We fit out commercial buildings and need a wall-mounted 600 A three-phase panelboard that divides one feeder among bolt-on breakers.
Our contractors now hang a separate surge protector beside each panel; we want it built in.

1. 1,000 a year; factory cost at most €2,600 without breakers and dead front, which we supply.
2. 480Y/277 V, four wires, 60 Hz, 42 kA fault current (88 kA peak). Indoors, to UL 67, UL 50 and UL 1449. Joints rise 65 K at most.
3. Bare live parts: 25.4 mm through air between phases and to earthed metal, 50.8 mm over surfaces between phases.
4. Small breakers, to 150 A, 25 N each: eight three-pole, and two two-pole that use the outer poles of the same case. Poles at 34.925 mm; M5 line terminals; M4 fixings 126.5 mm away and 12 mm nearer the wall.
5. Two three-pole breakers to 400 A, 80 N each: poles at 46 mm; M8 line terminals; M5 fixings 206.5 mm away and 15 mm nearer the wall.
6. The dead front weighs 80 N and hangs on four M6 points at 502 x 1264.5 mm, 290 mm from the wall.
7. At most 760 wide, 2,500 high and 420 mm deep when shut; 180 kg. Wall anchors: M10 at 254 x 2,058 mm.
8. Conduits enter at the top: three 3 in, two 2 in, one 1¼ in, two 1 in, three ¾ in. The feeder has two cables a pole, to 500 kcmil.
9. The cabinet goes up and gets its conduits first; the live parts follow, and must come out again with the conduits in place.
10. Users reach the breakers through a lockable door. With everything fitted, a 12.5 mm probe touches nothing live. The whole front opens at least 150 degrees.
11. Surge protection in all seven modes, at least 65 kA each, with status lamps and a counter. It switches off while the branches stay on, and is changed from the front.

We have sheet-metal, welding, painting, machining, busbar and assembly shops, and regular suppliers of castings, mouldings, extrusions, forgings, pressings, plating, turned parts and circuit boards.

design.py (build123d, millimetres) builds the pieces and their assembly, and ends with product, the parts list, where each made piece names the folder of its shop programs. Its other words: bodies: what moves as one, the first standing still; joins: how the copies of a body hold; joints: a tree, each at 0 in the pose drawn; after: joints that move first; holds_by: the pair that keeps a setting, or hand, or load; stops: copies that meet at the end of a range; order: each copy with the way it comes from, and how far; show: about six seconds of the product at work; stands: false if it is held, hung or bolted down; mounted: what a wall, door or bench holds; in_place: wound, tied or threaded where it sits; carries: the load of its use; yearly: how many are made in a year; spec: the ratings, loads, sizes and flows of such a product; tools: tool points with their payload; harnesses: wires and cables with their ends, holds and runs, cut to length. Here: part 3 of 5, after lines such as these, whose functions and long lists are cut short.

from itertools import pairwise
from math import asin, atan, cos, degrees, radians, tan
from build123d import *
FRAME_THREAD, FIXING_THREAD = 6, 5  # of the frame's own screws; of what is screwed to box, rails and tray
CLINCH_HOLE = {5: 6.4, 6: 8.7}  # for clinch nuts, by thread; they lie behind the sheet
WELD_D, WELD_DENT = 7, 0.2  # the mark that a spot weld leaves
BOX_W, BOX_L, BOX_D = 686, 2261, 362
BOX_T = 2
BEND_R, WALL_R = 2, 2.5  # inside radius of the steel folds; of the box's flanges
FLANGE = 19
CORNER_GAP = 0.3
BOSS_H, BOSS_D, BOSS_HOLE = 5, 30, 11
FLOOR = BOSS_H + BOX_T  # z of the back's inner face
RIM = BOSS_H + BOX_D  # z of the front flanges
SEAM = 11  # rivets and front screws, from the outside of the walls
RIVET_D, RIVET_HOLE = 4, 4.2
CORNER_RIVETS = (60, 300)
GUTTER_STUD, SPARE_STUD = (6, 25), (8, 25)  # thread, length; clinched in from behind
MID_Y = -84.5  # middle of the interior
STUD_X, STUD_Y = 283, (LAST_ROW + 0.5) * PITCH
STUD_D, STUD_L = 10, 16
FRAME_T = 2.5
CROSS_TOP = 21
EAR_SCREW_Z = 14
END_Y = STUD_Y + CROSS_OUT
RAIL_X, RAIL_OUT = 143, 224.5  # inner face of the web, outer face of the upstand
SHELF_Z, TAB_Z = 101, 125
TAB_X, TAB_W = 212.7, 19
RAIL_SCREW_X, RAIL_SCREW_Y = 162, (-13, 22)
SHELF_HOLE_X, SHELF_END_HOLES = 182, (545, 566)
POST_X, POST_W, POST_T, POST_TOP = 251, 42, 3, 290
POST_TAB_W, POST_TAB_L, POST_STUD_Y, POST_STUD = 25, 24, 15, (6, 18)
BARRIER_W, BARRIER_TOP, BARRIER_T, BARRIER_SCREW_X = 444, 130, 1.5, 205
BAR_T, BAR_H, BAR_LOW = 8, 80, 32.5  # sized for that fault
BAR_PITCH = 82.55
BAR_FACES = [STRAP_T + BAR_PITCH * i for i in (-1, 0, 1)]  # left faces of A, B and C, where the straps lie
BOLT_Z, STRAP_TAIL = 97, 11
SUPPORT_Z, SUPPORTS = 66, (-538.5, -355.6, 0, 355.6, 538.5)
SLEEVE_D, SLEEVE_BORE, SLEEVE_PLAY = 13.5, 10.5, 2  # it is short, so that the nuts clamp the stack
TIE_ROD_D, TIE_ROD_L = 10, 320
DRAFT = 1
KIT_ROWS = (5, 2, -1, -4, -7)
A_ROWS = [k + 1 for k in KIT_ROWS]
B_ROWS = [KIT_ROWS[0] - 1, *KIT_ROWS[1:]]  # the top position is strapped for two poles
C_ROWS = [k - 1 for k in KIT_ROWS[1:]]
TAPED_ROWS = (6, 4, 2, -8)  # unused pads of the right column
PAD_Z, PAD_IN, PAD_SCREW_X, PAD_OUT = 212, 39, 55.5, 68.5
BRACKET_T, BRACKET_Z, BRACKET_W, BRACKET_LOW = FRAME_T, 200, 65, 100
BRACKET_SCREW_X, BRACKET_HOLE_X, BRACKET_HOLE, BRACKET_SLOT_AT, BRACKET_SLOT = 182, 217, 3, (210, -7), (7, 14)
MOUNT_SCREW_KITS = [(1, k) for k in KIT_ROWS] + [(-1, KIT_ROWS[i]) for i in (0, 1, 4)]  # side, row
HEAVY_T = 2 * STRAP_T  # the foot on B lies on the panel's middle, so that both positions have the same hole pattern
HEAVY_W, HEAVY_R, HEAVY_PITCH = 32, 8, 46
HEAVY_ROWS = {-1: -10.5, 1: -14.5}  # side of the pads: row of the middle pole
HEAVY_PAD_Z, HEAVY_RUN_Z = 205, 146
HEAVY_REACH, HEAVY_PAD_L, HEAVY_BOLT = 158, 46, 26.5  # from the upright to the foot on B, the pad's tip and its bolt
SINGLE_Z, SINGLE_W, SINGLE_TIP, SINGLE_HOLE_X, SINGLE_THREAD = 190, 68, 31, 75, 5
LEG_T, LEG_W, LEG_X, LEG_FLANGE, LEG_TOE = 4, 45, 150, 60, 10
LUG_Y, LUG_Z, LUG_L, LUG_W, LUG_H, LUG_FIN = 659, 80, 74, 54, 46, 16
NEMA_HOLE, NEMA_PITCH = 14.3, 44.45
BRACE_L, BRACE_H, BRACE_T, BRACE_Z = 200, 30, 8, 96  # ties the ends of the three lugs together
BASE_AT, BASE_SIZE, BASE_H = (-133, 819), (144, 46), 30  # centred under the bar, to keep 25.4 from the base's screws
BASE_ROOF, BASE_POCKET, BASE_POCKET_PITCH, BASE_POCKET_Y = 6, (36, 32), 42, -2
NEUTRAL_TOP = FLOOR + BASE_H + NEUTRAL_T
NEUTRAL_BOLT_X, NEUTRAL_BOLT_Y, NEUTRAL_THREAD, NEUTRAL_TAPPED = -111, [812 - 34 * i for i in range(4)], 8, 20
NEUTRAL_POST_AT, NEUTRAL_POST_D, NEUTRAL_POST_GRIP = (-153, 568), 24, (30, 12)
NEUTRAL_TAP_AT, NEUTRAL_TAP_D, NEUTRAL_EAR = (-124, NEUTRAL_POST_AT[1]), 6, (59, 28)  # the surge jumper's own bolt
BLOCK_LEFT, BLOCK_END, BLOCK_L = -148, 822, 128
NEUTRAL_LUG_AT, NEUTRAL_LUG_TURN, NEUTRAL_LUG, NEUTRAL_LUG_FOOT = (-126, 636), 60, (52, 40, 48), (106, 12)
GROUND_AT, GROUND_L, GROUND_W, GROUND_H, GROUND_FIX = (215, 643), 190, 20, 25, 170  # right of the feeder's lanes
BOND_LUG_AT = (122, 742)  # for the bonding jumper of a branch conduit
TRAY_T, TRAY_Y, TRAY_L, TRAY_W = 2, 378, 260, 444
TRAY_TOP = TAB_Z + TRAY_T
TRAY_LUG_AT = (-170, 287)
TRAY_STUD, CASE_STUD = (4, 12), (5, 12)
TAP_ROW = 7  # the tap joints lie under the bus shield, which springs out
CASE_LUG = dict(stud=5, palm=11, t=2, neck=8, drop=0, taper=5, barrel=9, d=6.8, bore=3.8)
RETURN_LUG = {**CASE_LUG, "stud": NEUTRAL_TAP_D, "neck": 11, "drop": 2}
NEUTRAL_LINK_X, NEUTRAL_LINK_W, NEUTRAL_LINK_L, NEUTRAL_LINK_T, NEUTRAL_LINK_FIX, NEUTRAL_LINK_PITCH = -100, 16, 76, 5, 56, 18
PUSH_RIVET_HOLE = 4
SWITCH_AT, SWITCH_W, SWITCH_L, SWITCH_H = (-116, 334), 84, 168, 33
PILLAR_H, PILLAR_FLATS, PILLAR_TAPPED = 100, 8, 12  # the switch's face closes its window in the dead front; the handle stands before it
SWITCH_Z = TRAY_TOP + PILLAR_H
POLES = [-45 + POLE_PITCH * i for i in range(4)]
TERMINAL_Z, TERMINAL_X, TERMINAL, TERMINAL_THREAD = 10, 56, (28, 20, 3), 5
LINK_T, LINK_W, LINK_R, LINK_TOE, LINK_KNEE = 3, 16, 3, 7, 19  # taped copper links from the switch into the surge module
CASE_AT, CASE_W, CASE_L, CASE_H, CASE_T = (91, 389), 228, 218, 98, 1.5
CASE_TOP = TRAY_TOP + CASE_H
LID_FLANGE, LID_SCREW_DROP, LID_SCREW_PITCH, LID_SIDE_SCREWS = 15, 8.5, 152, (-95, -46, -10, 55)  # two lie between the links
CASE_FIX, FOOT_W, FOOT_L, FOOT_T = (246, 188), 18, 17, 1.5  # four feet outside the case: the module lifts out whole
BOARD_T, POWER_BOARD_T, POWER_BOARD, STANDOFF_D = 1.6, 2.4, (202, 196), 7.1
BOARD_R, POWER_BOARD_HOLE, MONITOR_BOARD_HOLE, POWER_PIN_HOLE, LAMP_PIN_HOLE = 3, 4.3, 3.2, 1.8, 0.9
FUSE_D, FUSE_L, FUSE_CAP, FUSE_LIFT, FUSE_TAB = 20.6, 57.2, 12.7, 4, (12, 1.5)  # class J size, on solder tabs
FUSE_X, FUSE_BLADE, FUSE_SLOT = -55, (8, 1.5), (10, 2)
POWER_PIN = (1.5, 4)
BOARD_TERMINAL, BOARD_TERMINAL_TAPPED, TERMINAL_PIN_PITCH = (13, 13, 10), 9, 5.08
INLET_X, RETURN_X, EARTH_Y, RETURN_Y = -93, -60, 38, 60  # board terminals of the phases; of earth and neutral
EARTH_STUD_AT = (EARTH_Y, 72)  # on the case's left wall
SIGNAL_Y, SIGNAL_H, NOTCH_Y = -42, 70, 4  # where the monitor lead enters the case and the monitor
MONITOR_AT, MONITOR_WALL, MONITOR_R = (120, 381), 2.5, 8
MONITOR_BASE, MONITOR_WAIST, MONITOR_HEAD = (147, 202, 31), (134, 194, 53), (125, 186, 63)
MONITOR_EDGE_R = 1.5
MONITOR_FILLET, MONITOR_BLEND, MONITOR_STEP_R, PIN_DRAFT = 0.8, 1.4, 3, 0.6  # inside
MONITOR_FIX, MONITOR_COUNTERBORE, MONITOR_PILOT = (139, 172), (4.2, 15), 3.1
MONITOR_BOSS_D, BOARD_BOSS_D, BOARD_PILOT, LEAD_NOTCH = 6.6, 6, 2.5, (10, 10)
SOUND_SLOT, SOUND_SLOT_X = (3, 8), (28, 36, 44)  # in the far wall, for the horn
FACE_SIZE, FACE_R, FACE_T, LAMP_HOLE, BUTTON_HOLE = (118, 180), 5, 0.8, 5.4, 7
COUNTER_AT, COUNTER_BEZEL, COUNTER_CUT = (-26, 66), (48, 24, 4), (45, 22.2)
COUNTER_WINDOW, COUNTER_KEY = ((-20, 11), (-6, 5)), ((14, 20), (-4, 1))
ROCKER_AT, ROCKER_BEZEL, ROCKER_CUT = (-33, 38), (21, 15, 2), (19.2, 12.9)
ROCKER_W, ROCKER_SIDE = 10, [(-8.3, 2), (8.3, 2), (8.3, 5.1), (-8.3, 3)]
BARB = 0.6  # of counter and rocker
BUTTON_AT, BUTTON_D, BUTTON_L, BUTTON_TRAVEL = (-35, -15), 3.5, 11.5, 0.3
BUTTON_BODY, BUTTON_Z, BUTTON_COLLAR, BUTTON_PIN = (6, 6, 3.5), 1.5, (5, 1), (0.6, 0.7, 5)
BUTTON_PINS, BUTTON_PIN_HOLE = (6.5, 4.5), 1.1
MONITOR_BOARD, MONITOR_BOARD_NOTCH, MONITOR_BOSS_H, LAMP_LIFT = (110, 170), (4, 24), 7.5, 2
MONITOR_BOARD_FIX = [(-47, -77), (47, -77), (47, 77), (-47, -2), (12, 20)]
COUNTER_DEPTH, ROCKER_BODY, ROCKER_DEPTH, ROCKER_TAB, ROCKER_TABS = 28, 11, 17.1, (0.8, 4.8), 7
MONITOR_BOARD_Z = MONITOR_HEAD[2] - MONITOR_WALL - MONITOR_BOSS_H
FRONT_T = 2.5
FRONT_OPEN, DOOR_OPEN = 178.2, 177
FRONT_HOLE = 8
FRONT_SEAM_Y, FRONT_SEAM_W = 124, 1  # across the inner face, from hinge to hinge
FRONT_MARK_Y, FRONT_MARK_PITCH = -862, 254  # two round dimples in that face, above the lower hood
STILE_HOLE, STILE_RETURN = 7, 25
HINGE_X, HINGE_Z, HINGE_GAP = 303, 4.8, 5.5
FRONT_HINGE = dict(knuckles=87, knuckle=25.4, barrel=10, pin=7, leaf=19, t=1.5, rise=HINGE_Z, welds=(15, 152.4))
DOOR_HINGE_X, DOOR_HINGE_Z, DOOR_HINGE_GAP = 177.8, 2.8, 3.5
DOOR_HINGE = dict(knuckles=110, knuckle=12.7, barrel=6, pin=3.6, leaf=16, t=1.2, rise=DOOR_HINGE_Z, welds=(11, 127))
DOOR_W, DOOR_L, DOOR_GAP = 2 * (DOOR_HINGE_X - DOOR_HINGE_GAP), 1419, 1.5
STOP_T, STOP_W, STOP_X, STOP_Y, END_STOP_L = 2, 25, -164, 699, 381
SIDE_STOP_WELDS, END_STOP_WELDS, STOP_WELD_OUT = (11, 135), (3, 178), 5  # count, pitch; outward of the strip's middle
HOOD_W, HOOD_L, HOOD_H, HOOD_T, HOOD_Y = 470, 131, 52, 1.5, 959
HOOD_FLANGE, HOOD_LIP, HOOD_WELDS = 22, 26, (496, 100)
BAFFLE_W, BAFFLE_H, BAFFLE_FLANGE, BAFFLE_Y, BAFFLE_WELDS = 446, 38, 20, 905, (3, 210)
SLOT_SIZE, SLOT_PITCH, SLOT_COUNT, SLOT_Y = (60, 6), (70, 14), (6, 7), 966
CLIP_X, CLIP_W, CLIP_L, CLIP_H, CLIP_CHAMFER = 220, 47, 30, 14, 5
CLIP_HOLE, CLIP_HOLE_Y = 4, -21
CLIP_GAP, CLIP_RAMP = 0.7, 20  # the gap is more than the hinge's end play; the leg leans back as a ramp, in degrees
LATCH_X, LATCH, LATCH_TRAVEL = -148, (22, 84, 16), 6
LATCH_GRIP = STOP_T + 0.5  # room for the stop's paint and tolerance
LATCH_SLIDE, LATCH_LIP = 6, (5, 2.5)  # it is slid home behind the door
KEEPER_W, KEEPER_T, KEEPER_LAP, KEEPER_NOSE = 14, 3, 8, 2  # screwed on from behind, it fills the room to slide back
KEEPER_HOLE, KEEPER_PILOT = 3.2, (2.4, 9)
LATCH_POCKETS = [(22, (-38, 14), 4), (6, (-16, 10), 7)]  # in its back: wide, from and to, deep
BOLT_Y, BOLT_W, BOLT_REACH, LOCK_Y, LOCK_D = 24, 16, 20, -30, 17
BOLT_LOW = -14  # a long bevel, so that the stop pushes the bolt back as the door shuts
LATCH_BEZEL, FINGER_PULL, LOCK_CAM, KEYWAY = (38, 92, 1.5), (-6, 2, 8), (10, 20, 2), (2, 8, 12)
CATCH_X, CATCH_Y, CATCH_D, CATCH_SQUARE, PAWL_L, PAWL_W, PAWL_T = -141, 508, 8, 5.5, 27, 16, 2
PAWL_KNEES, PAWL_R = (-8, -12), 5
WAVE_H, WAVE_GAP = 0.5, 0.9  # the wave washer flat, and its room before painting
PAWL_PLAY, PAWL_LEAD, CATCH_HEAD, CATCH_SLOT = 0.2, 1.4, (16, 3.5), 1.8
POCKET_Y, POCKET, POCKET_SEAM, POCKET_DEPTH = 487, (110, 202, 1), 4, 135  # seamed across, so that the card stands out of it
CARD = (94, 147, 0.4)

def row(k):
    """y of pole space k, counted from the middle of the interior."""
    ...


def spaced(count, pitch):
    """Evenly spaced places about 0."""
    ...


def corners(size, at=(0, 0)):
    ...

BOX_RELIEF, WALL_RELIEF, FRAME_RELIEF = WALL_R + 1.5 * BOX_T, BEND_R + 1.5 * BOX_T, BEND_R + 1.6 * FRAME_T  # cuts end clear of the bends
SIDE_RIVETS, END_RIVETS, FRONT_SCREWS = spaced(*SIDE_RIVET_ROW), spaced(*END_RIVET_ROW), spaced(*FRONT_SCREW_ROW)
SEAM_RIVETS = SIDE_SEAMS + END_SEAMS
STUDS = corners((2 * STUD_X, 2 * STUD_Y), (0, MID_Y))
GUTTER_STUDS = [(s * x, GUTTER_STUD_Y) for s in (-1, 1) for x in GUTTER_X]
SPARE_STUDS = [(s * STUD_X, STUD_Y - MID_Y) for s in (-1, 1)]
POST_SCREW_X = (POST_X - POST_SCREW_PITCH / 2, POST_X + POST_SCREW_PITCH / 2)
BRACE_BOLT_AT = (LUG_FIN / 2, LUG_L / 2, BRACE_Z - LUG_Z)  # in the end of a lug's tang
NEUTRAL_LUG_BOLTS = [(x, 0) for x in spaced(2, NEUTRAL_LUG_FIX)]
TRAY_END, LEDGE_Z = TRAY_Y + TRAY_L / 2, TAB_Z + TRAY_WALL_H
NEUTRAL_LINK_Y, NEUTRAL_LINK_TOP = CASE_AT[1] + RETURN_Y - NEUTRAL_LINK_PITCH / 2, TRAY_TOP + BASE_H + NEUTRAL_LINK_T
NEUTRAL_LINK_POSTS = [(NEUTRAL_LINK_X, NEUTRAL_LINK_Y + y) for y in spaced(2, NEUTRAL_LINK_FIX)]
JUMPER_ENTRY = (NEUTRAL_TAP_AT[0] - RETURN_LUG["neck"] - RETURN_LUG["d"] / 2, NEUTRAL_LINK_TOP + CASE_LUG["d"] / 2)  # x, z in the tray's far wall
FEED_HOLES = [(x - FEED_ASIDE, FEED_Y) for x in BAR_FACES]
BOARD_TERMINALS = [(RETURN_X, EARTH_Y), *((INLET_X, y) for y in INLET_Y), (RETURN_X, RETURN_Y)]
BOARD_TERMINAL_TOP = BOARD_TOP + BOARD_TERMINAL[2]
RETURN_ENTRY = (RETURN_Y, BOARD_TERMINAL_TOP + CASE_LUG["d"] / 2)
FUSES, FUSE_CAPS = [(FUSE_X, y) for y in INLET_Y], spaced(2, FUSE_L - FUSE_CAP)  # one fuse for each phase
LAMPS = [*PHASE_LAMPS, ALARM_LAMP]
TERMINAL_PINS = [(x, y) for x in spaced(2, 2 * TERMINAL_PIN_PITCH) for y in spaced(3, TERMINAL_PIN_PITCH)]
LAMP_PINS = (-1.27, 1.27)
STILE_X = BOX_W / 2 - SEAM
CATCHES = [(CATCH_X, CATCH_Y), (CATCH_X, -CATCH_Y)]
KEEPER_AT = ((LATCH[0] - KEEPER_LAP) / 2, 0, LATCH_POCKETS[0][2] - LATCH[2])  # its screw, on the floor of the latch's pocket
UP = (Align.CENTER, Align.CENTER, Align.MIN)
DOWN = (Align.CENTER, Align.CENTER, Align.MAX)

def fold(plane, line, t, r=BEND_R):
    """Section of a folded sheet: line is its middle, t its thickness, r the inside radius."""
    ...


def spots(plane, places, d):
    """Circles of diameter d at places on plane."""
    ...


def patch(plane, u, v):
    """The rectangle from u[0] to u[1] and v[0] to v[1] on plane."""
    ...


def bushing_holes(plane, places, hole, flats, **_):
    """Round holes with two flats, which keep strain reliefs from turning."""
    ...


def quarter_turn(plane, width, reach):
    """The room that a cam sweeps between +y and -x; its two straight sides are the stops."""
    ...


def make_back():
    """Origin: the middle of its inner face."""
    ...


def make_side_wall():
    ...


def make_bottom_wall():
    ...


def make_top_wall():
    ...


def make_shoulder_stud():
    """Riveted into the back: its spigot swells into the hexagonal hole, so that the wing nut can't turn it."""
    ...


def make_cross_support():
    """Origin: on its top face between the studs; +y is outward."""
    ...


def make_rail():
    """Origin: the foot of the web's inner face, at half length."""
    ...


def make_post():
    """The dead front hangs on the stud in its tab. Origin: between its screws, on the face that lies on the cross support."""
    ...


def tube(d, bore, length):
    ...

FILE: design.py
def make_surge_fuse():
    axis = FUSE_LIFT + FUSE_D / 2
    with BuildPart() as fuse:
        with Locations((0, 0, axis)):
            Cylinder(FUSE_D / 2 - 0.6, FUSE_L, rotation=(0, 90, 0))
        with Locations(*[(x, 0, axis) for x in FUSE_CAPS]):
            Cylinder(FUSE_D / 2, FUSE_CAP, rotation=(0, 90, 0))
            Box(*FUSE_TAB, axis, align=DOWN)
        with Locations(*[(x, 0) for x in FUSE_CAPS]):
            Box(*FUSE_BLADE, POWER_PIN[1], align=DOWN)
    return fuse.part


def make_board_terminal():
    with BuildPart() as terminal:
        Box(*BOARD_TERMINAL, align=UP)
        extrude(spots(Plane.XY, TERMINAL_PINS, POWER_PIN[0]), -POWER_PIN[1])
        with Locations((0, 0, BOARD_TERMINAL[2])):
            Hole(TERMINAL_THREAD / 2, BOARD_TERMINAL_TAPPED)
    return terminal.part


def monitor_body(wall=0):
    """The stepped outside of the monitor, or what lies wall within it."""
    with BuildPart() as body:
        for w, l, high in (MONITOR_BASE, MONITOR_WAIST, MONITOR_HEAD):
            with BuildSketch():
                RectangleRounded(w - 2 * wall, l - 2 * wall, MONITOR_R - wall)
            extrude(amount=high - wall)
        draft(body.faces().filter_by(Plane.XY, reverse=True), Plane.XY, DRAFT)
        ledges = body.faces().filter_by(Plane.XY).sort_by(Axis.Z)[1:]
        fillet([edge for ledge in ledges for edge in ledge.outer_wire().edges()], MONITOR_FILLET if wall else MONITOR_EDGE_R)
        ledges = body.faces().filter_by(Plane.XY)
        fillet([edge for ledge in ledges for edge in ledge.inner_wires().edges()], MONITOR_STEP_R if wall else MONITOR_EDGE_R)
    return body.part


def make_monitor_housing():
    ledge, top, (mouth, deep) = MONITOR_BASE[2] - MONITOR_WALL, MONITOR_HEAD[2], MONITOR_COUNTERBORE
    with BuildPart() as core:  # of the lowest step, where four screw bosses blend into the sides
        with BuildSketch() as outline:
            RectangleRounded(*[size - 2 * MONITOR_WALL for size in MONITOR_BASE[:2]], MONITOR_R - MONITOR_WALL)
            with Locations(*corners(MONITOR_FIX)):
                Circle(MONITOR_BOSS_D / 2, mode=Mode.SUBTRACT)
            fillet(outline.vertices(Select.LAST).filter_by(lambda v: abs(v.X) > MONITOR_FIX[0] / 2), MONITOR_BLEND)
        extrude(amount=ledge)
        draft(core.faces().filter_by(Plane.XY, reverse=True), Plane.XY, DRAFT)
        with Locations((0, 0, ledge)):
            Box(*MONITOR_BASE[:2], top, align=UP)
        add(monitor_body(MONITOR_WALL), mode=Mode.INTERSECT)
    with BuildPart() as housing:
        add(monitor_body())
        add(core, mode=Mode.SUBTRACT)
        for d, low, high in ((mouth, 0, deep), (MONITOR_PILOT, deep, ledge)):
            extrude(spots(Plane.XY.offset(low), corners(MONITOR_FIX), d), high - low, taper=PIN_DRAFT, mode=Mode.SUBTRACT)
        extrude(spots(Plane.XY.offset(top - MONITOR_WALL), MONITOR_BOARD_FIX, BOARD_BOSS_D), -MONITOR_BOSS_H, taper=DRAFT)
        fillet(housing.edges(Select.LAST).group_by(Axis.Z)[-1], MONITOR_FILLET)
        extrude(spots(Plane.XY.offset(MONITOR_BOARD_Z), MONITOR_BOARD_FIX, BOARD_PILOT), MONITOR_BOSS_H + 1, mode=Mode.SUBTRACT)
        extrude(face_openings(Plane.XY.offset(top)), -MONITOR_WALL, mode=Mode.SUBTRACT)
        with BuildSketch(Plane.YZ) as notch:  # for the monitor lead
            with Locations((NOTCH_Y, 0)):
                Trapezoid(*LEAD_NOTCH, 85, align=(Align.CENTER, Align.MIN))
            fillet(notch.vertices().group_by(Axis.Y)[-1], MONITOR_FILLET)
        extrude(amount=MONITOR_BASE[0], mode=Mode.SUBTRACT)
        with BuildSketch(Plane.XZ) as sound:
            with Locations(*[(x, 0) for x in SOUND_SLOT_X]):
                Trapezoid(*SOUND_SLOT, 87, align=(Align.CENTER, Align.MIN))
            fillet(sound.vertices().group_by(Axis.Y)[-1], MONITOR_FILLET)
        extrude(amount=-MONITOR_BASE[1], mode=Mode.SUBTRACT)
    return housing.part


def face_openings(plane, barb=0):
    with BuildSketch(plane) as openings:
        for at, (w, l) in ((COUNTER_AT, COUNTER_CUT), (ROCKER_AT, ROCKER_CUT)):
            with Locations(at):
                Rectangle(w + 2 * barb, l)
        with Locations(*LAMPS):
            Circle(LAMP_HOLE / 2)
        with Locations(BUTTON_AT):
            Circle(BUTTON_HOLE / 2)
    return openings.sketch


def make_monitor_face():
    with BuildPart() as face:
        with BuildSketch():
            RectangleRounded(*FACE_SIZE, FACE_R)
        extrude(amount=FACE_T)
        extrude(face_openings(Plane.XY, BARB), FACE_T, mode=Mode.SUBTRACT)
    return face.part


def make_monitor_board():
    with BuildPart() as board:
        with BuildSketch() as outline:
            Rectangle(*MONITOR_BOARD)
            with Locations(MONITOR_BOARD_NOTCH):  # room for the counter and the alarm switch
                Rectangle(*MONITOR_BOARD, align=(Align.MAX, Align.MIN), mode=Mode.SUBTRACT)
            fillet(outline.vertices(), BOARD_R)
            with Locations(*MONITOR_BOARD_FIX):
                Circle(MONITOR_BOARD_HOLE / 2, mode=Mode.SUBTRACT)
            with Locations(*[(x + pin, y) for x, y in LAMPS for pin in LAMP_PINS]):
                Circle(LAMP_PIN_HOLE / 2, mode=Mode.SUBTRACT)
            with Locations(*corners(BUTTON_PINS, BUTTON_AT)):
                Circle(BUTTON_PIN_HOLE / 2, mode=Mode.SUBTRACT)
        extrude(amount=BOARD_T)
    return board.part


def make_lamp():
    with BuildPart() as lamp:
        Cylinder(2.5, 8.6, align=UP)
        fillet(lamp.edges().sort_by(Axis.Z)[-1], 2.4)
        Cylinder(2.9, 1, align=UP)
        extrude(spots(Plane.XY, [(x, 0) for x in LAMP_PINS], 0.5), -4)
    return lamp.part


def make_test_switch():
    with BuildPart() as body:
        Box(*BUTTON_BODY, align=UP)
        with Locations((0, 0, BUTTON_Z)), GridLocations(*BUTTON_PINS, 2, 2):
            Box(*BUTTON_PIN, align=DOWN)
        with Locations((0, 0, BUTTON_Z - BUTTON_TRAVEL)):
            Cylinder(BUTTON_D / 2 + 0.05, BUTTON_L, align=UP, mode=Mode.SUBTRACT)
            Cylinder(BUTTON_COLLAR[0] / 2 + 0.05, BUTTON_COLLAR[1] + BUTTON_TRAVEL, align=UP, mode=Mode.SUBTRACT)
    return body.part


def make_test_button():
    with BuildPart() as button:
        with Locations((0, 0, BUTTON_Z)):
            Cylinder(BUTTON_D / 2, BUTTON_L, align=UP)
            Cylinder(BUTTON_COLLAR[0] / 2, BUTTON_COLLAR[1], align=UP)
    return button.part


def snap_barbs(half):
    """Section of the two barbs that hold a panel device behind the monitor's face."""
    grip = -FACE_T - MONITOR_WALL
    with BuildSketch(Plane.XZ) as barbs:
        Polygon((-half - BARB, grip), (-half, grip - 4), (half, grip - 4), (half + BARB, grip), align=None)
    return barbs.sketch


def make_surge_counter():
    """48 x 24 panel counter, for the DIN cut-out 45 x 22.2."""
    w, l = (v - 0.2 for v in COUNTER_CUT)
    with BuildPart() as counter:
        Box(*COUNTER_BEZEL, align=UP)
        chamfer(counter.edges().group_by(Axis.Z)[-1], 1)
        extrude(patch(Plane.XY.offset(COUNTER_BEZEL[2]), *COUNTER_WINDOW), -2, mode=Mode.SUBTRACT)
        extrude(patch(Plane.XY.offset(COUNTER_BEZEL[2]), *COUNTER_KEY), 0.6)  # reset key
        Box(w, l, COUNTER_DEPTH, align=DOWN)
        extrude(snap_barbs(w / 2), 4, both=True)
    return counter.part


def make_counter_display():
    with BuildPart() as display:
        extrude(patch(Plane.XY.offset(COUNTER_BEZEL[2] - 2), *COUNTER_WINDOW), 1.4)
    return display.part


def make_alarm_switch():
    w, l = (v - 0.2 for v in ROCKER_CUT)
    with BuildPart() as switch:
        Box(*ROCKER_BEZEL, align=UP)
        Box(w, l, ROCKER_BODY, align=DOWN)
        with BuildSketch(Plane.XZ):
            Polygon(*ROCKER_SIDE, align=None)
        extrude(amount=ROCKER_W / 2, both=True)
        with GridLocations(ROCKER_TABS, 0, 2, 1):
            Box(*ROCKER_TAB, ROCKER_DEPTH, align=DOWN)
        extrude(snap_barbs(w / 2), 2, both=True)
    return switch.part


def make_pillar():
    with BuildPart() as pillar:
        with BuildSketch():
            RegularPolygon(PILLAR_FLATS / 2, 6, major_radius=False)
        extrude(amount=PILLAR_H)
        with Locations((0, 0, 0), (0, 0, PILLAR_H)):
            Hole(TRAY_STUD[0] / 2, PILLAR_TAPPED)
    return pillar.part


def make_pillar_sleeve():
    """Insulates the pillar beside the neutral link; sawn from the tube of the bolt sleeves"""
    return tube(SLEEVE_D, SLEEVE_BORE, PILLAR_H - 0.5)  # the disconnect shuts it in


# ================================================================ front
def make_front():
    """Origin: on its inner face, over the middle of the box."""
    opening = DOOR_L / 2 + DOOR_GAP
    with BuildPart() as front:
        extrude(patch(Plane.XY, (-BOX_W / 2, HINGE_X - HINGE_GAP), (-BOX_L / 2, BOX_L / 2)), FRONT_T)
        door = patch(Plane.XY, (-DOOR_W / 2 - DOOR_GAP, DOOR_HINGE_X + DOOR_HINGE_GAP), (-opening, opening))
        extrude(door, FRONT_T, mode=Mode.SUBTRACT)
        with BuildSketch():  # vent slots behind the hoods
            with Locations((0, -SLOT_Y), (0, SLOT_Y)):
                with GridLocations(*SLOT_PITCH, *SLOT_COUNT):
                    SlotOverall(*SLOT_SIZE)
        extrude(amount=FRONT_T, mode=Mode.SUBTRACT)
        with Locations(*[(SEAM - BOX_W / 2, y) for y in FRONT_SCREWS], (0, BOX_L / 2 - SEAM), (0, SEAM - BOX_L / 2)):
            Hole(FRONT_HOLE / 2)
        between_leaves = (DOOR_HINGE_X + DOOR_HINGE["leaf"], HINGE_X - FRONT_HINGE["leaf"])
        extrude(patch(Plane.XY, between_leaves, (FRONT_SEAM_Y, FRONT_SEAM_Y + FRONT_SEAM_W)), WELD_DENT, mode=Mode.SUBTRACT)
        extrude(spots(Plane.XY, [(x, FRONT_MARK_Y) for x in spaced(2, FRONT_MARK_PITCH)], WELD_D), WELD_DENT, mode=Mode.SUBTRACT)
    return front.part


def make_hinge_stile():
    """Stays screwed to the box; its return bears on the side wall when the front is pushed open. Origin: under its middle screw"""
    t, edge = FRONT_T / 2, HINGE_X + HINGE_GAP - STILE_X
    with BuildPart() as stile:
        extrude(fold(Plane.XZ, [(edge, t), (SEAM + t, t), (SEAM + t, -STILE_RETURN)], FRONT_T), BOX_L / 2 - FLANGE - FRONT_T, both=True)
        extrude(patch(Plane.XY, (edge, SEAM + FRONT_T - FRAME_RELIEF), (-BOX_L / 2, BOX_L / 2)), FRONT_T)
        with Locations(*[(0, y) for y in FRONT_SCREWS]):
            Hole(STILE_HOLE / 2)
    return stile.part


def hinge_leaf(side, knuckles, knuckle, barrel, pin, leaf, t, rise, welds):
    """One leaf of a continuous hinge about the y axis. The fixed leaf (side 1) has the first knuckle, and is one with the pin"""
    r, long = barrel / 2, knuckles * knuckle
    with BuildPart() as curl:
        with BuildSketch(Plane.XZ):
            Circle(r)
            neck = [(0, -r + 0.1), (side * (r + 0.5), -rise - t), (side * (r + 0.5), -rise), (0, t - r)]
            Polygon(*neck[::side], align=None)
            Circle(pin / 2, mode=Mode.SUBTRACT if side < 0 else Mode.ADD)
        extrude(amount=knuckle / 2 - 0.25, both=True)
    with BuildPart() as half:
        extrude(patch(Plane.XZ, (side * (r + 0.5), side * leaf), (-rise - t, -rise)), long / 2, both=True)
        marks = [(side * (r + leaf) / 2, y) for y in spaced(*welds)]
        extrude(spots(Plane.XY.offset(-rise - t), marks, WELD_D), WELD_DENT, mode=Mode.SUBTRACT)
        with Locations(*[(0, (i + 0.5) * knuckle - long / 2, 0) for i in range(side < 0, knuckles, 2)]):
            add(curl.part)
        if side > 0:
            Cylinder(pin / 2 - 0.05, long, rotation=(90, 0, 0))
    return half.part


def make_door():
    with BuildPart() as door:
        with BuildSketch():
            RectangleRounded(DOOR_W, DOOR_L, 1.5)
            with Locations((LATCH_X + LATCH_SLIDE / 2, 0)):
                Rectangle(LATCH[0] + LATCH_SLIDE + 0.3, LATCH[1] + 0.3, mode=Mode.SUBTRACT)
            with Locations((LATCH_X + LATCH_SLIDE, 0)):  # notches pass the latch's lips and bolt; under the bezel
                Rectangle(LATCH_LIP[0] + 0.4, LATCH[1] + 2 * LATCH_LIP[1] + 0.4, mode=Mode.SUBTRACT)
                with Locations((0, BOLT_Y)):
                    Rectangle(BOLT_REACH + 0.3, BOLT_W + 0.6, align=(Align.MAX, Align.CENTER), mode=Mode.SUBTRACT)
            with Locations(*CATCHES):
                Circle(CATCH_D / 2 + 0.2, mode=Mode.SUBTRACT)
        extrude(amount=FRONT_T)
    return door.part


def strip(w, l, t):
    with BuildPart() as piece:
        Box(w, l, t, align=DOWN)
    return piece.part


def door_stop(w, l, welds):
    with BuildPart() as stop:
        add(strip(w, l, STOP_T))
        extrude(spots(Plane.XY.offset(-STOP_T), welds, WELD_D), WELD_DENT, mode=Mode.SUBTRACT)
    return stop.part


def make_side_stop():
    return door_stop(STOP_W, 2 * (STOP_Y - CORNER_GAP), [(-STOP_WELD_OUT, y) for y in spaced(*SIDE_STOP_WELDS)])


def make_end_stop():
    return door_stop(END_STOP_L, STOP_W, [(x, STOP_WELD_OUT) for x in spaced(*END_STOP_WELDS)])

def make_vent_hood():
    """Open behind its lip, which faces -y."""
    t, x, y, deep = HOOD_T / 2, (HOOD_W - HOOD_T) / 2, (HOOD_L - HOOD_T) / 2, HOOD_T / 2 - HOOD_H
    edge, inset = HOOD_W / 2 + HOOD_FLANGE, HOOD_T + BEND_R + CORNER_GAP
    with BuildPart() as hood:
        extrude(fold(Plane.XZ, [(-edge, -t), (-x, -t), (-x, deep), (x, deep), (x, -t), (edge, -t)], HOOD_T), HOOD_L / 2 - inset, both=True)
        extrude(fold(Plane.YZ, [(-y, HOOD_LIP - HOOD_H), (-y, deep), (y, deep), (y, -CORNER_GAP)], HOOD_T), HOOD_W / 2 - inset, both=True)
        extrude(spots(Plane.XY.offset(-HOOD_T), corners(HOOD_WELDS), WELD_D), WELD_DENT, mode=Mode.SUBTRACT)
    return hood.part


def angle(width, flange, leg, t, lean=0):
    """An angle on the front's inner face: its heel lies on the x axis, its flange toward -y; its leg leans back over the flange."""
    knee = (BEND_R + t / 2) * tan(radians(45 + lean / 2)) - BEND_R - t
    line = [(-flange, -t / 2), (knee, -t / 2), (knee - (leg - t / 2) * tan(radians(lean)), -leg)]
    with BuildPart() as piece:
        extrude(fold(Plane.YZ, line, t), width / 2, both=True)
    return piece.part


def make_vent_baffle():
    with BuildPart() as baffle:
        add(angle(BAFFLE_W, BAFFLE_FLANGE, BAFFLE_H, HOOD_T))
        marks = [(x, WELD_D - BAFFLE_FLANGE) for x in spaced(*BAFFLE_WELDS)]
        extrude(spots(Plane.XY.offset(-HOOD_T), marks, WELD_D), WELD_DENT, mode=Mode.SUBTRACT)
    return baffle.part


def make_rest_clip():
    """Its ramp rides up onto the box's bottom flange and bears a front that has sagged."""
    with BuildPart() as clip:
        add(angle(CLIP_W, CLIP_L, CLIP_H, STOP_T, CLIP_RAMP))
        chamfer(clip.faces().sort_by(Axis.Z)[0].edges().filter_by(Axis.X, reverse=True), CLIP_CHAMFER)
        with Locations((0, CLIP_HOLE_Y)):
            Hole(CLIP_HOLE / 2)
    return clip.part


def make_latch_housing():
    (w, l, deep), (cam_w, cam_l, cam_t) = LATCH, LOCK_CAM
    with BuildPart() as housing:
        with BuildSketch(Plane.XY.offset(FRONT_T)):
            RectangleRounded(*LATCH_BEZEL[:2], 5)
        extrude(amount=LATCH_BEZEL[2])
        with BuildSketch(Plane.XY.offset(FRONT_T)):
            RectangleRounded(w, l, 3)
        extrude(amount=-FRONT_T - deep)
        Box(LATCH_LIP[0], l + 2 * LATCH_LIP[1], 4, align=DOWN)
        with BuildSketch(Plane.XZ):  # a barb under the bezel drops into the cut-out
            Polygon((w / 2 + 2, FRONT_T), (w / 2 + LATCH_SLIDE, FRONT_T - 0.4), (w / 2 + LATCH_SLIDE, FRONT_T), align=None)
        extrude(amount=5, both=True)
        for wide, along, depth in LATCH_POCKETS:
            extrude(patch(Plane.XY.offset(-deep), (-wide / 2, wide / 2), along), depth, mode=Mode.SUBTRACT)
        for shift in (0, LATCH_TRAVEL):  # the bolt's track
            extrude(bolt_section(Plane.XZ.offset(-BOLT_Y).shift_origin((shift, BOLT_Y, 0))), BOLT_W / 2 + 0.1, both=True, mode=Mode.SUBTRACT)
        with Locations((0, LOCK_Y)):
            Hole(LOCK_D / 2 + 0.05)
        extrude(quarter_turn(Plane(origin=(0, LOCK_Y, 0.1 - LATCH_GRIP)), cam_w, cam_l + 1.5), -cam_t - 0.2, mode=Mode.SUBTRACT)
        extrude(spots(Plane(KEEPER_AT), [(0, 0)], KEEPER_PILOT[0]), KEEPER_PILOT[1], mode=Mode.SUBTRACT)
    return housing.part


def make_latch_keeper():
    """Its nose stands in the door's cut-out beside the latch. Origin: its screw hole, on the latch"""
    side, across = KEEPER_LAP / 2, (-KEEPER_W / 2, KEEPER_W / 2)
    with BuildPart() as keeper:
        extrude(patch(Plane.XY, (-side, side + LATCH_SLIDE), across), -KEEPER_T)
        Hole(KEEPER_HOLE / 2)
        extrude(patch(Plane.XY, (side, side + LATCH_SLIDE), across), KEEPER_NOSE - KEEPER_AT[2])
    return keeper.part


def bolt_section(plane):
    """The latch bolt with its bevelled nose and its finger pull."""
    top, (face, back, high) = -LATCH_GRIP, FINGER_PULL
    with BuildSketch(plane) as section:
        Polygon((-BOLT_REACH, top), (-BOLT_REACH, top - 1), (LATCH_TRAVEL - BOLT_REACH, BOLT_LOW), (back, BOLT_LOW),
                    (back, high), (face, high), (face, top), align=None)
    return section.sketch


def make_latch_bolt():
    with BuildPart() as bolt:
        extrude(bolt_section(Plane.XZ), BOLT_W / 2, both=True)
    return bolt.part


def make_lock_plug():
    top = FRONT_T + 3
    with BuildPart() as plug:
        with Locations((0, 0, top)):
            Cylinder(LOCK_D / 2, top + LATCH[2], align=DOWN)
            Box(*KEYWAY, align=DOWN, mode=Mode.SUBTRACT)
        with Locations((0, 0, -LATCH_GRIP)):
            Box(*LOCK_CAM, align=(Align.CENTER, Align.MIN, Align.MAX))
    return plug.part


def make_catch_stud():
    """Slotted quarter-turn stud. Origin: on the door's inner face."""
    seat, (across, high) = FRONT_T + WAVE_GAP, CATCH_HEAD
    with BuildPart() as stud:
        with Locations((0, 0, seat)):
            Cylinder(across / 2, high, align=UP)
            chamfer(stud.edges().sort_by(Axis.Z)[-1], 1)
            Cylinder(CATCH_D / 2, seat + PAWL_PLAY, align=DOWN)
            Box(CATCH_SQUARE, CATCH_SQUARE, seat + PAWL_PLAY + PAWL_T - 0.2, align=DOWN)
        with Locations((0, 0, seat + high)):
            Box(across, CATCH_SLOT, CATCH_SLOT, align=DOWN, mode=Mode.SUBTRACT)
        with Locations((0, 0, seat)):
            Cylinder(2, 10, align=DOWN, mode=Mode.SUBTRACT)  # M4
    return stud.part


def make_catch_pawl():
    hub, tongue = -PAWL_PLAY - PAWL_T / 2, -STOP_T - PAWL_T / 2
    with BuildPart() as pawl:
        extrude(fold(Plane.XZ, [(PAWL_W / 2, hub), *zip(PAWL_KNEES, (hub, tongue)), (-PAWL_L, tongue)], PAWL_T), PAWL_W / 2, both=True)
        ends = pawl.edges().filter_by(Axis.Z).group_by(Axis.X)
        fillet(ends[0] + ends[-1], PAWL_R)
        with BuildSketch(Plane.YZ.offset(-PAWL_L)):  # ramps lead the tongue under the stop
            Polygon((PAWL_W / 8, -STOP_T), (PAWL_W / 2, -STOP_T - PAWL_LEAD), (PAWL_W / 2, -STOP_T), align=None)
            mirror(about=Plane.YZ)
        extrude(amount=2 * PAWL_R, mode=Mode.SUBTRACT)
        Box(CATCH_SQUARE + 0.1, CATCH_SQUARE + 0.1, 10, mode=Mode.SUBTRACT)
    return pawl.part


def make_directory_pocket():
    w, l, t = POCKET
    with BuildPart() as pocket:
        Box(w, l, t, align=DOWN)
        with Locations((0, l - POCKET_DEPTH, -t / 2)):
            Box(w - 2 * POCKET_SEAM, l, CARD[2], mode=Mode.SUBTRACT)
    return pocket.part


def make_directory_card():
    return strip(*CARD)


# ================================================================ standard parts
PAN_HEADS = {2.9: (5.5, 2.4), 3.5: (6.6, 2.9), 4: (8, 3.1), 5: (9.5, 3.7), 6: (12, 4.6)}  # across, high
HEXAGONS = {4: (7, 2.8, 3.2), 5: (8, 3.5, 4.7), 6: (10, 4, 5.2), 8: (13, 5.3, 6.8), 10: (16, 6.4, 8.4), 12: (18, 7.5, 10.8)}  # flats, head, nut
FLANGE_HEADS = {5: (8, 5.4, 11.8), 6: (10, 6.6, 14.2)}  # flats, high, flange
CARRIAGE_HEADS = {6: (16, 3.5, 4), 8: (20, 4.5, 5), 10: (24, 5, 6)}  # across, high, neck
CONICAL = {4: (9, 4.3, 1), 5: (11, 5.3, 1.2), 6: (14, 6.4, 1.5), 8: (18, 8.4, 2), 10: (23, 10.5, 2.5), 12: (29, 13, 3)}  # DIN 6796, pressed flat
PLAIN = {4: (9, 4.3, 0.8), 5: (10, 5.3, 1), 12: (24, 13, 2.5)}  # ISO 7089
CLINCH_NUTS, CLINCH_SHANK = {5: (8.7, 2), 6: (11, 4)}, 0.9  # across, high
COARSE = {4: 0.7, 5: 0.8, 6: 1, 8: 1.25, 10: 1.5, 12: 1.75, 20: 2.5}


def pan_screw(d, length):
    across, high = PAN_HEADS[d]
    with BuildPart() as screw:
        Cylinder(across / 2, high, align=UP)
        fillet(screw.edges().sort_by(Axis.Z)[-1], 0.45 * high)
        Cylinder(d / 2, length, align=DOWN)
        with Locations((0, 0, high)):
            for turn in (0, 90):
                Box(0.5 * across, 0.2 * d, 0.6 * high, rotation=(0, 0, turn), align=DOWN, mode=Mode.SUBTRACT)
    return screw.part


def hexagon(flats, high):
    with BuildPart() as head:
        with BuildSketch():
            RegularPolygon(flats / 2, 6, major_radius=False)
        extrude(amount=high)
        Cone(0.49 * flats + 1.7 * high, 0.49 * flats, high, align=UP, mode=Mode.INTERSECT)
    return head.part


def hex_bolt(d, length):
    with BuildPart() as bolt:
        add(hexagon(*HEXAGONS[d][:2]))
        Cylinder(d / 2, length, align=DOWN)
    return bolt.part


def hex_nut(d):
    with BuildPart() as nut:
        add(hexagon(*HEXAGONS[d][::2]))
        Hole(d / 2)
    return nut.part


def flange_bolt(d, length):
    flats, high, flange = FLANGE_HEADS[d]
    with BuildPart() as bolt:
        add(hexagon(flats, high))
        Cylinder(flange / 2, 1.1, align=UP)
        Cylinder(d / 2, length, align=DOWN)
    return bolt.part


def carriage_bolt(d, length):
    across, high, neck = CARRIAGE_HEADS[d]
    with BuildPart() as bolt:
        with BuildSketch(Plane.XZ):
            with BuildLine():
                TangentArc((0, high), (across / 2, 0), tangent=(1, 0))
                Polyline((across / 2, 0), (0, 0), (0, high))
            make_face()
        revolve(axis=Axis.Z)
        Box(d, d, neck, align=DOWN)
        with Locations((0, 0, -neck)):
            Cylinder(d / 2 - 0.01, length - neck, align=DOWN)
    return bolt.part


def set_screw(d, length):
    with BuildPart() as screw:
        Cylinder(d / 2, length, align=DOWN)
        chamfer(screw.edges().sort_by(Axis.Z)[0], 0.6)
        with BuildSketch():
            RegularPolygon(d / 4, 6, major_radius=False)
        extrude(amount=-0.4 * length, mode=Mode.SUBTRACT)
    return screw.part


def rivet(grip):
    with BuildPart() as solid:
        with BuildSketch(Plane.XZ):
            with BuildLine():
                TangentArc((0, 2.4), (3.5, 0), tangent=(1, 0))
                Polyline((3.5, 0), (RIVET_D / 2, 0), (RIVET_D / 2, -grip), (3.5, -grip))
                TangentArc((0, -grip - 2.4), (3.5, -grip), tangent=(1, 0))
                Line((0, 2.4), (0, -grip - 2.4))
            make_face()
        revolve(axis=Axis.Z)
    return solid.part


def make_wing_nut():
    with BuildPart() as nut:
        with BuildSketch(Plane.XZ) as wings:
            Polygon((5.5, 1), (11, 1.5), (18, 11), (18, 18.5), (12, 18.5), (6.5, 6), (5.5, 6), align=None)
            fillet(wings.vertices().sort_by(Axis.Y)[-3:], 2)
            mirror(about=Plane.YZ)
        extrude(amount=1.75, both=True)
        Cone(8, 6.75, 6.5, align=UP)
        Hole(STUD_D / 2)
    return nut.part


def make_tie_rod():
    with BuildPart() as rod:
        Cylinder(TIE_ROD_D / 2, TIE_ROD_L, align=DOWN)
    return rod.part


def clinch_nut(d):
    across, high = CLINCH_NUTS[d]
    with BuildPart() as nut:
        Cylinder(across / 2, high, align=UP)
        Cylinder(CLINCH_HOLE[d] / 2, CLINCH_SHANK, align=DOWN)
        Hole(d / 2)
    return nut.part


def clinch_stud(d, length):
    """Without the ribbed head that is sunk flush into the sheet"""
    with BuildPart() as stud:
        Cylinder(d / 2, length, align=UP)
        chamfer(stud.edges().sort_by(Axis.Z)[-1], 0.6 * COARSE[d])
    return stud.part


def lug_root(neck, drop, **_):
    """Where a cable lug's palm begins to open into its tube, which lies along +x."""
    return Pos(neck, 0, -drop) * Rot(0, 90 if drop else 0, 0)


def cable_lug(stud, palm, t, neck, drop, taper, barrel, d, bore):
    """Crimped tube lug; with a drop it is angled down. Origin: under the hole in its palm."""
    line = [(0, t / 2), (neck + t / 2, t / 2), (neck + t / 2, -drop)] if drop else [(0, t / 2), (neck, t / 2)]
    root = Plane(lug_root(neck, drop) * Plane.YZ.location)
    with BuildPart() as lug:
        Cylinder(palm / 2, t, align=UP)
        extrude(fold(Plane.XZ, line, t, 1), palm / 2, both=True)
        Hole(stud / 2 + 0.2)
        with BuildSketch(root):
            RectangleRounded(palm, t, 0.4, align=(Align.CENTER, Align.MIN))
        with BuildSketch(root.offset(taper)) as section:
            RectangleRounded(d, d, 0.45 * d, align=(Align.CENTER, Align.MIN))
        loft()
        extrude(section.sketch, barrel)
        extrude(spots(root.offset(taper), [(0, d / 2)], bore), barrel, mode=Mode.SUBTRACT)
    return lug.part


def bushing(hole, flats, head, proud, length, cord):
    """Strain relief: two hinged halves that grip the lead and snap into the panel. Origin: under its head."""
    tail, grip = length - proud, TRAY_T + 0.1
    with BuildPart() as relief:
        Cylinder(hole / 2 - 0.1, grip, align=DOWN)
        with Locations((0, 0, -tail)):
            Cone(hole / 2 - 0.9, hole / 2 + 0.5, tail - grip, align=UP)
        Box(2 * hole, flats - 0.2, 2 * length, mode=Mode.INTERSECT)
        extrude(bushing_holes(Plane.XY, [(0, 0)], head, flats + 2.4), proud)
        fillet(relief.faces().sort_by(Axis.Z)[-1].edges(), 0.8)
        Hole(cord / 2)
        Box(2 * hole, 0.3, tail, align=DOWN, mode=Mode.SUBTRACT)
        Box(head, 0.3, proud, align=(Align.MAX, Align.CENTER, Align.MIN), mode=Mode.SUBTRACT)
    return relief.part


def push_rivet(grip):
    """Nylon, with a split barb that springs out behind the tray."""
    r = PUSH_RIVET_HOLE / 2
    with BuildPart() as rivet:
        with BuildSketch(Plane.XZ):
            Polygon((0, -grip - 3.5), (r - 0.8, -grip - 3.5), (r + 0.4, -grip), (r - 0.05, -grip), (r - 0.05, 0), (4, 0), (3.2, 1.4), (0, 1.4), align=None)
        revolve(axis=Axis.Z)
        Box(1, 2 * PUSH_RIVET_HOLE, 10, align=DOWN, mode=Mode.SUBTRACT)
    return rivet.part


def grommet(hole, bore, flange, panel):
    with BuildPart() as ring:
        with Locations((0, 0, 1), (0, 0, -panel - 1)):
            Cylinder(flange / 2, 2)
        fillet(ring.edges(), 0.8)
        Cylinder(hole / 2, panel, align=DOWN)
        Hole(bore / 2)
        fillet(ring.edges(Select.LAST).filter_by(GeomType.CIRCLE), 0.4)
    return ring.part


# ================================================================ places
TURN = {1: Rot(0, 0, 0), -1: Rot(0, 0, 180)}  # by side or end
ALONG_X = {1: Rot(0, 90, 0), -1: Rot(0, -90, 0)}  # turns a part's +z to +x or -x
ALONG_Y = {1: Rot(-90, 0, 0), -1: Rot(90, 0, 0)}
FLIP = Rot(180, 0, 0)
SIDES = (-1, 1)
EAR_Z = CROSS_TOP + EAR_SCREW_Z
OPEN = Pos(HINGE_X, 0, RIM + HINGE_Z) * Rot(0, FRONT_OPEN, 0) * Pos(-HINGE_X, 0, -HINGE_Z)  # carries the shut front to where it lies
SWITCH = Pos(*SWITCH_AT, SWITCH_Z)
CASE = Pos(*CASE_AT, TRAY_TOP)
MONITOR = Pos(*MONITOR_AT, CASE_TOP)
SHROUD = Pos(0, TRAY_END, LEDGE_Z)
NEUTRAL_LINK = Pos(NEUTRAL_LINK_X, NEUTRAL_LINK_Y, NEUTRAL_LINK_TOP)
BLOCK = Pos(BLOCK_LEFT, BLOCK_END, NEUTRAL_TOP)
NEUTRAL_PAD = Pos(*NEUTRAL_LUG_AT, NEUTRAL_TOP) * Rot(0, 0, NEUTRAL_LUG_TURN)
GROUND = Pos(*GROUND_AT, FLOOR) * Rot(0, 0, 90)


def on_supports(x, way=1):
    return [Pos(x, MID_Y + y, SUPPORT_Z) * ALONG_X[way] for y in SUPPORTS]


def on_bars(joints, offset, way):
    """Hardware at bar joints (left face, y, z), offset from the left face, its +z toward way."""
    return [Pos(x + offset, y, z) * ALONG_X[way] for x, y, z in joints]


POSTS = [Pos(s * POST_X, MID_Y + e * END_Y, EAR_Z) * TURN[e] for e in SIDES for s in SIDES]
RAIL_SCREWS = [Pos(s * RAIL_SCREW_X, MID_Y + e * (STUD_Y + y), CROSS_TOP) for e in SIDES for s in SIDES for y in RAIL_SCREW_Y]
EAR_NUTS = [Pos(s * x, MID_Y + e * (END_Y - FRAME_T), EAR_Z) * ALONG_Y[-e] for e in SIDES for s in SIDES for x in (BARRIER_SCREW_X, *POST_SCREW_X)]
RIM_NUTS = {"Side wall-1": [(-STILE_X, y) for y in FRONT_SCREWS], "Side wall-2": [(STILE_X, y) for y in FRONT_SCREWS],
            "Bottom wall-1": [(0, SEAM - BOX_L / 2)], "Top wall-1": [(0, BOX_L / 2 - SEAM)]}
BREAKER_NUTS = [(-s * SINGLE_HOLE_X, row(k) + y) for s, k in HEAVY_ROWS.items() for y in spaced(2, HEAVY_PITCH)]
TIE_SEATS = [at for s in SIDES for at in on_supports(s * (RAIL_X + FRAME_T), s)]
# twin straps, as (side of the pad, row)
SHORT_STRAPS = [(-1, k) for k in A_ROWS] + [(1, k) for k in C_ROWS]
LONG_STRAPS = [(-s, k) for s, k in SHORT_STRAPS]
CENTRE_STRAPS = [(s, k) for s in (1, -1) for k in B_ROWS]
BARE_PADS = [(s * PAD_SCREW_X, row(k)) for s, k in SHORT_STRAPS + LONG_STRAPS + CENTRE_STRAPS if s < 0 or k not in TAPED_ROWS]
SHORT_AT, LONG_AT, CENTRE_AT = ([Pos(0, row(k), BOLT_Z) * TURN[s] for s, k in kind] for kind in (SHORT_STRAPS, LONG_STRAPS, CENTRE_STRAPS))
# heavy straps, by their length in bar pitches from that of B
HEAVY_AT = {n: [Pos(BAR_FACES[1 - s * n] - HEAVY_T / 2, row(k) + s * n * HEAVY_PITCH, BOLT_Z) * TURN[s] for s, k in HEAVY_ROWS.items()] for n in (-1, 0, 1)}
HEAVY_PADS = [at * Pos(HEAVY_REACH + n * BAR_PITCH - HEAVY_BOLT, 0, HEAVY_PAD_Z - BOLT_Z) for n in HEAVY_AT for at in HEAVY_AT[n]]
TWIN_JOINTS = [(x, row(k), BOLT_Z) for x, rows in zip(BAR_FACES, (A_ROWS, B_ROWS, C_ROWS)) for k in rows]
HEAVY_JOINTS = [(x, row(k) + (1 - i) * HEAVY_PITCH, BOLT_Z) for k in HEAVY_ROWS.values() for i, x in enumerate(BAR_FACES)]
TAP_JOINTS = [(x, row(TAP_ROW), BOLT_Z) for x in BAR_FACES]
LUG_JOINTS = [(x, MID_Y + LUG_Y + s * NEMA_PITCH / 2, LUG_Z) for x in BAR_FACES for s in SIDES]
MAIN_LUGS = [Pos(x + BAR_T, MID_Y + LUG_Y, LUG_Z) for x in BAR_FACES]
BRACE_SEATS = [at * Pos(*BRACE_BOLT_AT) * ALONG_Y[1] * Pos(0, 0, BRACE_T) for at in MAIN_LUGS]
NEUTRAL_LUG_SEATS = [NEUTRAL_PAD * Pos(*at, NEUTRAL_LUG_FOOT[1]) for at in NEUTRAL_LUG_BOLTS]
NEUTRAL_SEATS = [Pos(NEUTRAL_BOLT_X, y, FLOOR + BASE_H - (0 if i else BASE_ROOF)) * FLIP for i, y in enumerate(NEUTRAL_BOLT_Y)]
MOUNT_SCREWS = [(s * BRACKET_SCREW_X, row(k + half)) for s, k in MOUNT_SCREW_KITS for half in (-0.5, 0.5)]
BRACKET_SCREWS = ([Pos(s * TAB_X, row(k + half), TAB_Z + BRACKET_T) for s in SIDES for k in KIT_ROWS for half in (-0.5, 0.5)]
                  + [Pos(-s * x, row(k), z) for s, k in HEAVY_ROWS.items() for x, z in ((TAB_X, TAB_Z + BRACKET_T), (SHELF_HOLE_X, SHELF_Z + LEG_T))])
TERMINALS = [SWITCH * Pos(s * TERMINAL_X, y, TERMINAL_Z) * TURN[s] for s in SIDES for y in POLES]
LOAD_LINKS = TERMINALS[5:]  # the fourth pole is spare
LOAD_SEATS = [TERMINALS[4], *(at * Pos(0, 0, LINK_T) for at in LOAD_LINKS)]
TAP_LUGS = [at * Rot(0, 0, 90) for at in on_bars(TAP_JOINTS, 0, -1)]
INSULATOR_FEET = [Pos(*NEUTRAL_POST_AT, FLOOR), *(Pos(*at, TRAY_TOP) for at in NEUTRAL_LINK_POSTS)]
INSULATOR_SEATS = [Pos(*NEUTRAL_POST_AT, NEUTRAL_TOP), *(Pos(*at, NEUTRAL_LINK_TOP) for at in NEUTRAL_LINK_POSTS)]
RETURN_SEAT = Pos(*NEUTRAL_TAP_AT, NEUTRAL_TOP + RETURN_LUG["t"])
RETURN_LUG_AT = RETURN_SEAT * TURN[-1] * FLIP
LINK_LUGS = [NEUTRAL_LINK * Pos(0, s * NEUTRAL_LINK_PITCH / 2) * TURN[s] for s in SIDES]  # of the jumper, of the module's lead
LINE_LUGS = [SWITCH * Pos(-TERMINAL_X, y, TERMINAL_Z) for y in POLES]
BOND_LUG, TRAY_LUG = Pos(*BOND_LUG_AT, FLOOR) * Rot(0, 0, -90), Pos(*TRAY_LUG_AT, TRAY_TOP)
BOX_LUGS = [*LINE_LUGS, BOND_LUG, TRAY_LUG]
CASE_FEET = [CASE * Pos(x, y) * TURN[1 if x > 0 else -1] for x, y in corners(CASE_FIX)]
EARTH_STUD = CASE * Pos(-CASE_W / 2, *EARTH_STUD_AT) * ALONG_X[1]
CASE_LUGS = [EARTH_STUD * Pos(0, 0, CASE_T), *(CASE * Pos(RETURN_X, y, BOARD_TERMINAL_TOP) * TURN[-1] for y in (EARTH_Y, RETURN_Y))]
BOARD_SEATS = [CASE * Pos(x, y, BOARD_TERMINAL_TOP + (LINK_T if x == INLET_X else CASE_LUG["t"])) for x, y in BOARD_TERMINALS]
LID_SCREWS = ([CASE * Pos(x, e * CASE_L / 2, CASE_H - LID_SCREW_DROP) * ALONG_Y[e] for e in SIDES for x in spaced(2, LID_SCREW_PITCH)]
              + [CASE * Pos(s * CASE_W / 2, y, CASE_H - LID_SCREW_DROP) * ALONG_X[s] for s in SIDES for y in LID_SIDE_SCREWS])
FEED_BUSHINGS = [Pos(*at, TRAY_TOP) for at in FEED_HOLES]
RETURN_BUSHING = CASE * Pos(-CASE_W / 2, *RETURN_ENTRY) * ALONG_X[-1] * Rot(0, 0, 90)
JUMPER_BUSHING = Pos(JUMPER_ENTRY[0], TRAY_END, JUMPER_ENTRY[1]) * ALONG_Y[1]
KEEPER = OPEN * Pos(LATCH_X, 0, 0) * Pos(*KEEPER_AT)

if __name__ == "__main__":
    def each(piece, places):
        return [place * piece for place in places]

    assembly = Compound(children=[
        Pos(0, 0, FLOOR) * make_back(),  # Back-1
        *each(make_side_wall(), [Pos(s * BOX_W / 2, 0, FLOOR) * TURN[s] for s in SIDES]),  # Side wall
        Pos(0, BOX_L / 2, FLOOR) * make_top_wall(),  # Top wall-1
        Pos(0, -BOX_L / 2, FLOOR) * TURN[-1] * make_bottom_wall(),  # Bottom wall-1
        *each(rivet(2 * BOX_T), [Pos(*at, FLOOR + BOX_T) for at in SEAM_RIVETS]),  # Seam rivet
        *each(rivet(2 * BOX_T), [Pos(s * BOX_W / 2, e * (BOX_L / 2 - SEAM), FLOOR + z) * ALONG_X[s] for s in SIDES for e in SIDES for z in CORNER_RIVETS]),  # Corner rivet
        *each(clinch_nut(FIXING_THREAD), [Pos(*at, RIM - BOX_T) * FLIP for places in RIM_NUTS.values() for at in places]),  # Rim nut
        *each(make_shoulder_stud(), [Pos(*at, FLOOR) for at in STUDS]),  # Shoulder stud
        *each(clinch_stud(*GUTTER_STUD), [Pos(*at, BOSS_H) for at in GUTTER_STUDS]),  # Gutter stud
        *each(clinch_stud(*SPARE_STUD), [Pos(*at, BOSS_H) for at in SPARE_STUDS]),  # Spare stud
        *each(tube(*CONICAL[10]), [Pos(*at, CROSS_TOP) for at in STUDS]),  # Stud washer
        *each(make_wing_nut(), [Pos(*at, CROSS_TOP + CONICAL[10][2]) for at in STUDS]),  # Wing nut

        *each(make_cross_support(), [Pos(0, MID_Y + e * STUD_Y, CROSS_TOP) * TURN[e] for e in SIDES]),  # Cross support
        *each(clinch_nut(FRAME_THREAD), [at * Pos(0, 0, -FRAME_T) * FLIP for at in RAIL_SCREWS]),  # Rail nut
        *each(clinch_nut(FRAME_THREAD), EAR_NUTS),  # Ear nut
        *each(make_rail(), [Pos(s * RAIL_X, MID_Y, CROSS_TOP) * TURN[s] for s in SIDES]),  # Rail
        *each(flange_bolt(FRAME_THREAD, 10), [at * Pos(0, 0, FRAME_T) for at in RAIL_SCREWS]),  # Rail screw
        *each(make_post(), POSTS),  # Post
        *each(clinch_stud(*POST_STUD), [at * Pos(0, POST_STUD_Y, POST_TOP - POST_T - EAR_Z) for at in POSTS]),  # Post stud
        *each(flange_bolt(FRAME_THREAD, 12), [Pos(s * x, MID_Y + e * (END_Y + POST_T), EAR_Z) * ALONG_Y[e] for e in SIDES for s in SIDES for x in POST_SCREW_X]),  # Post screw
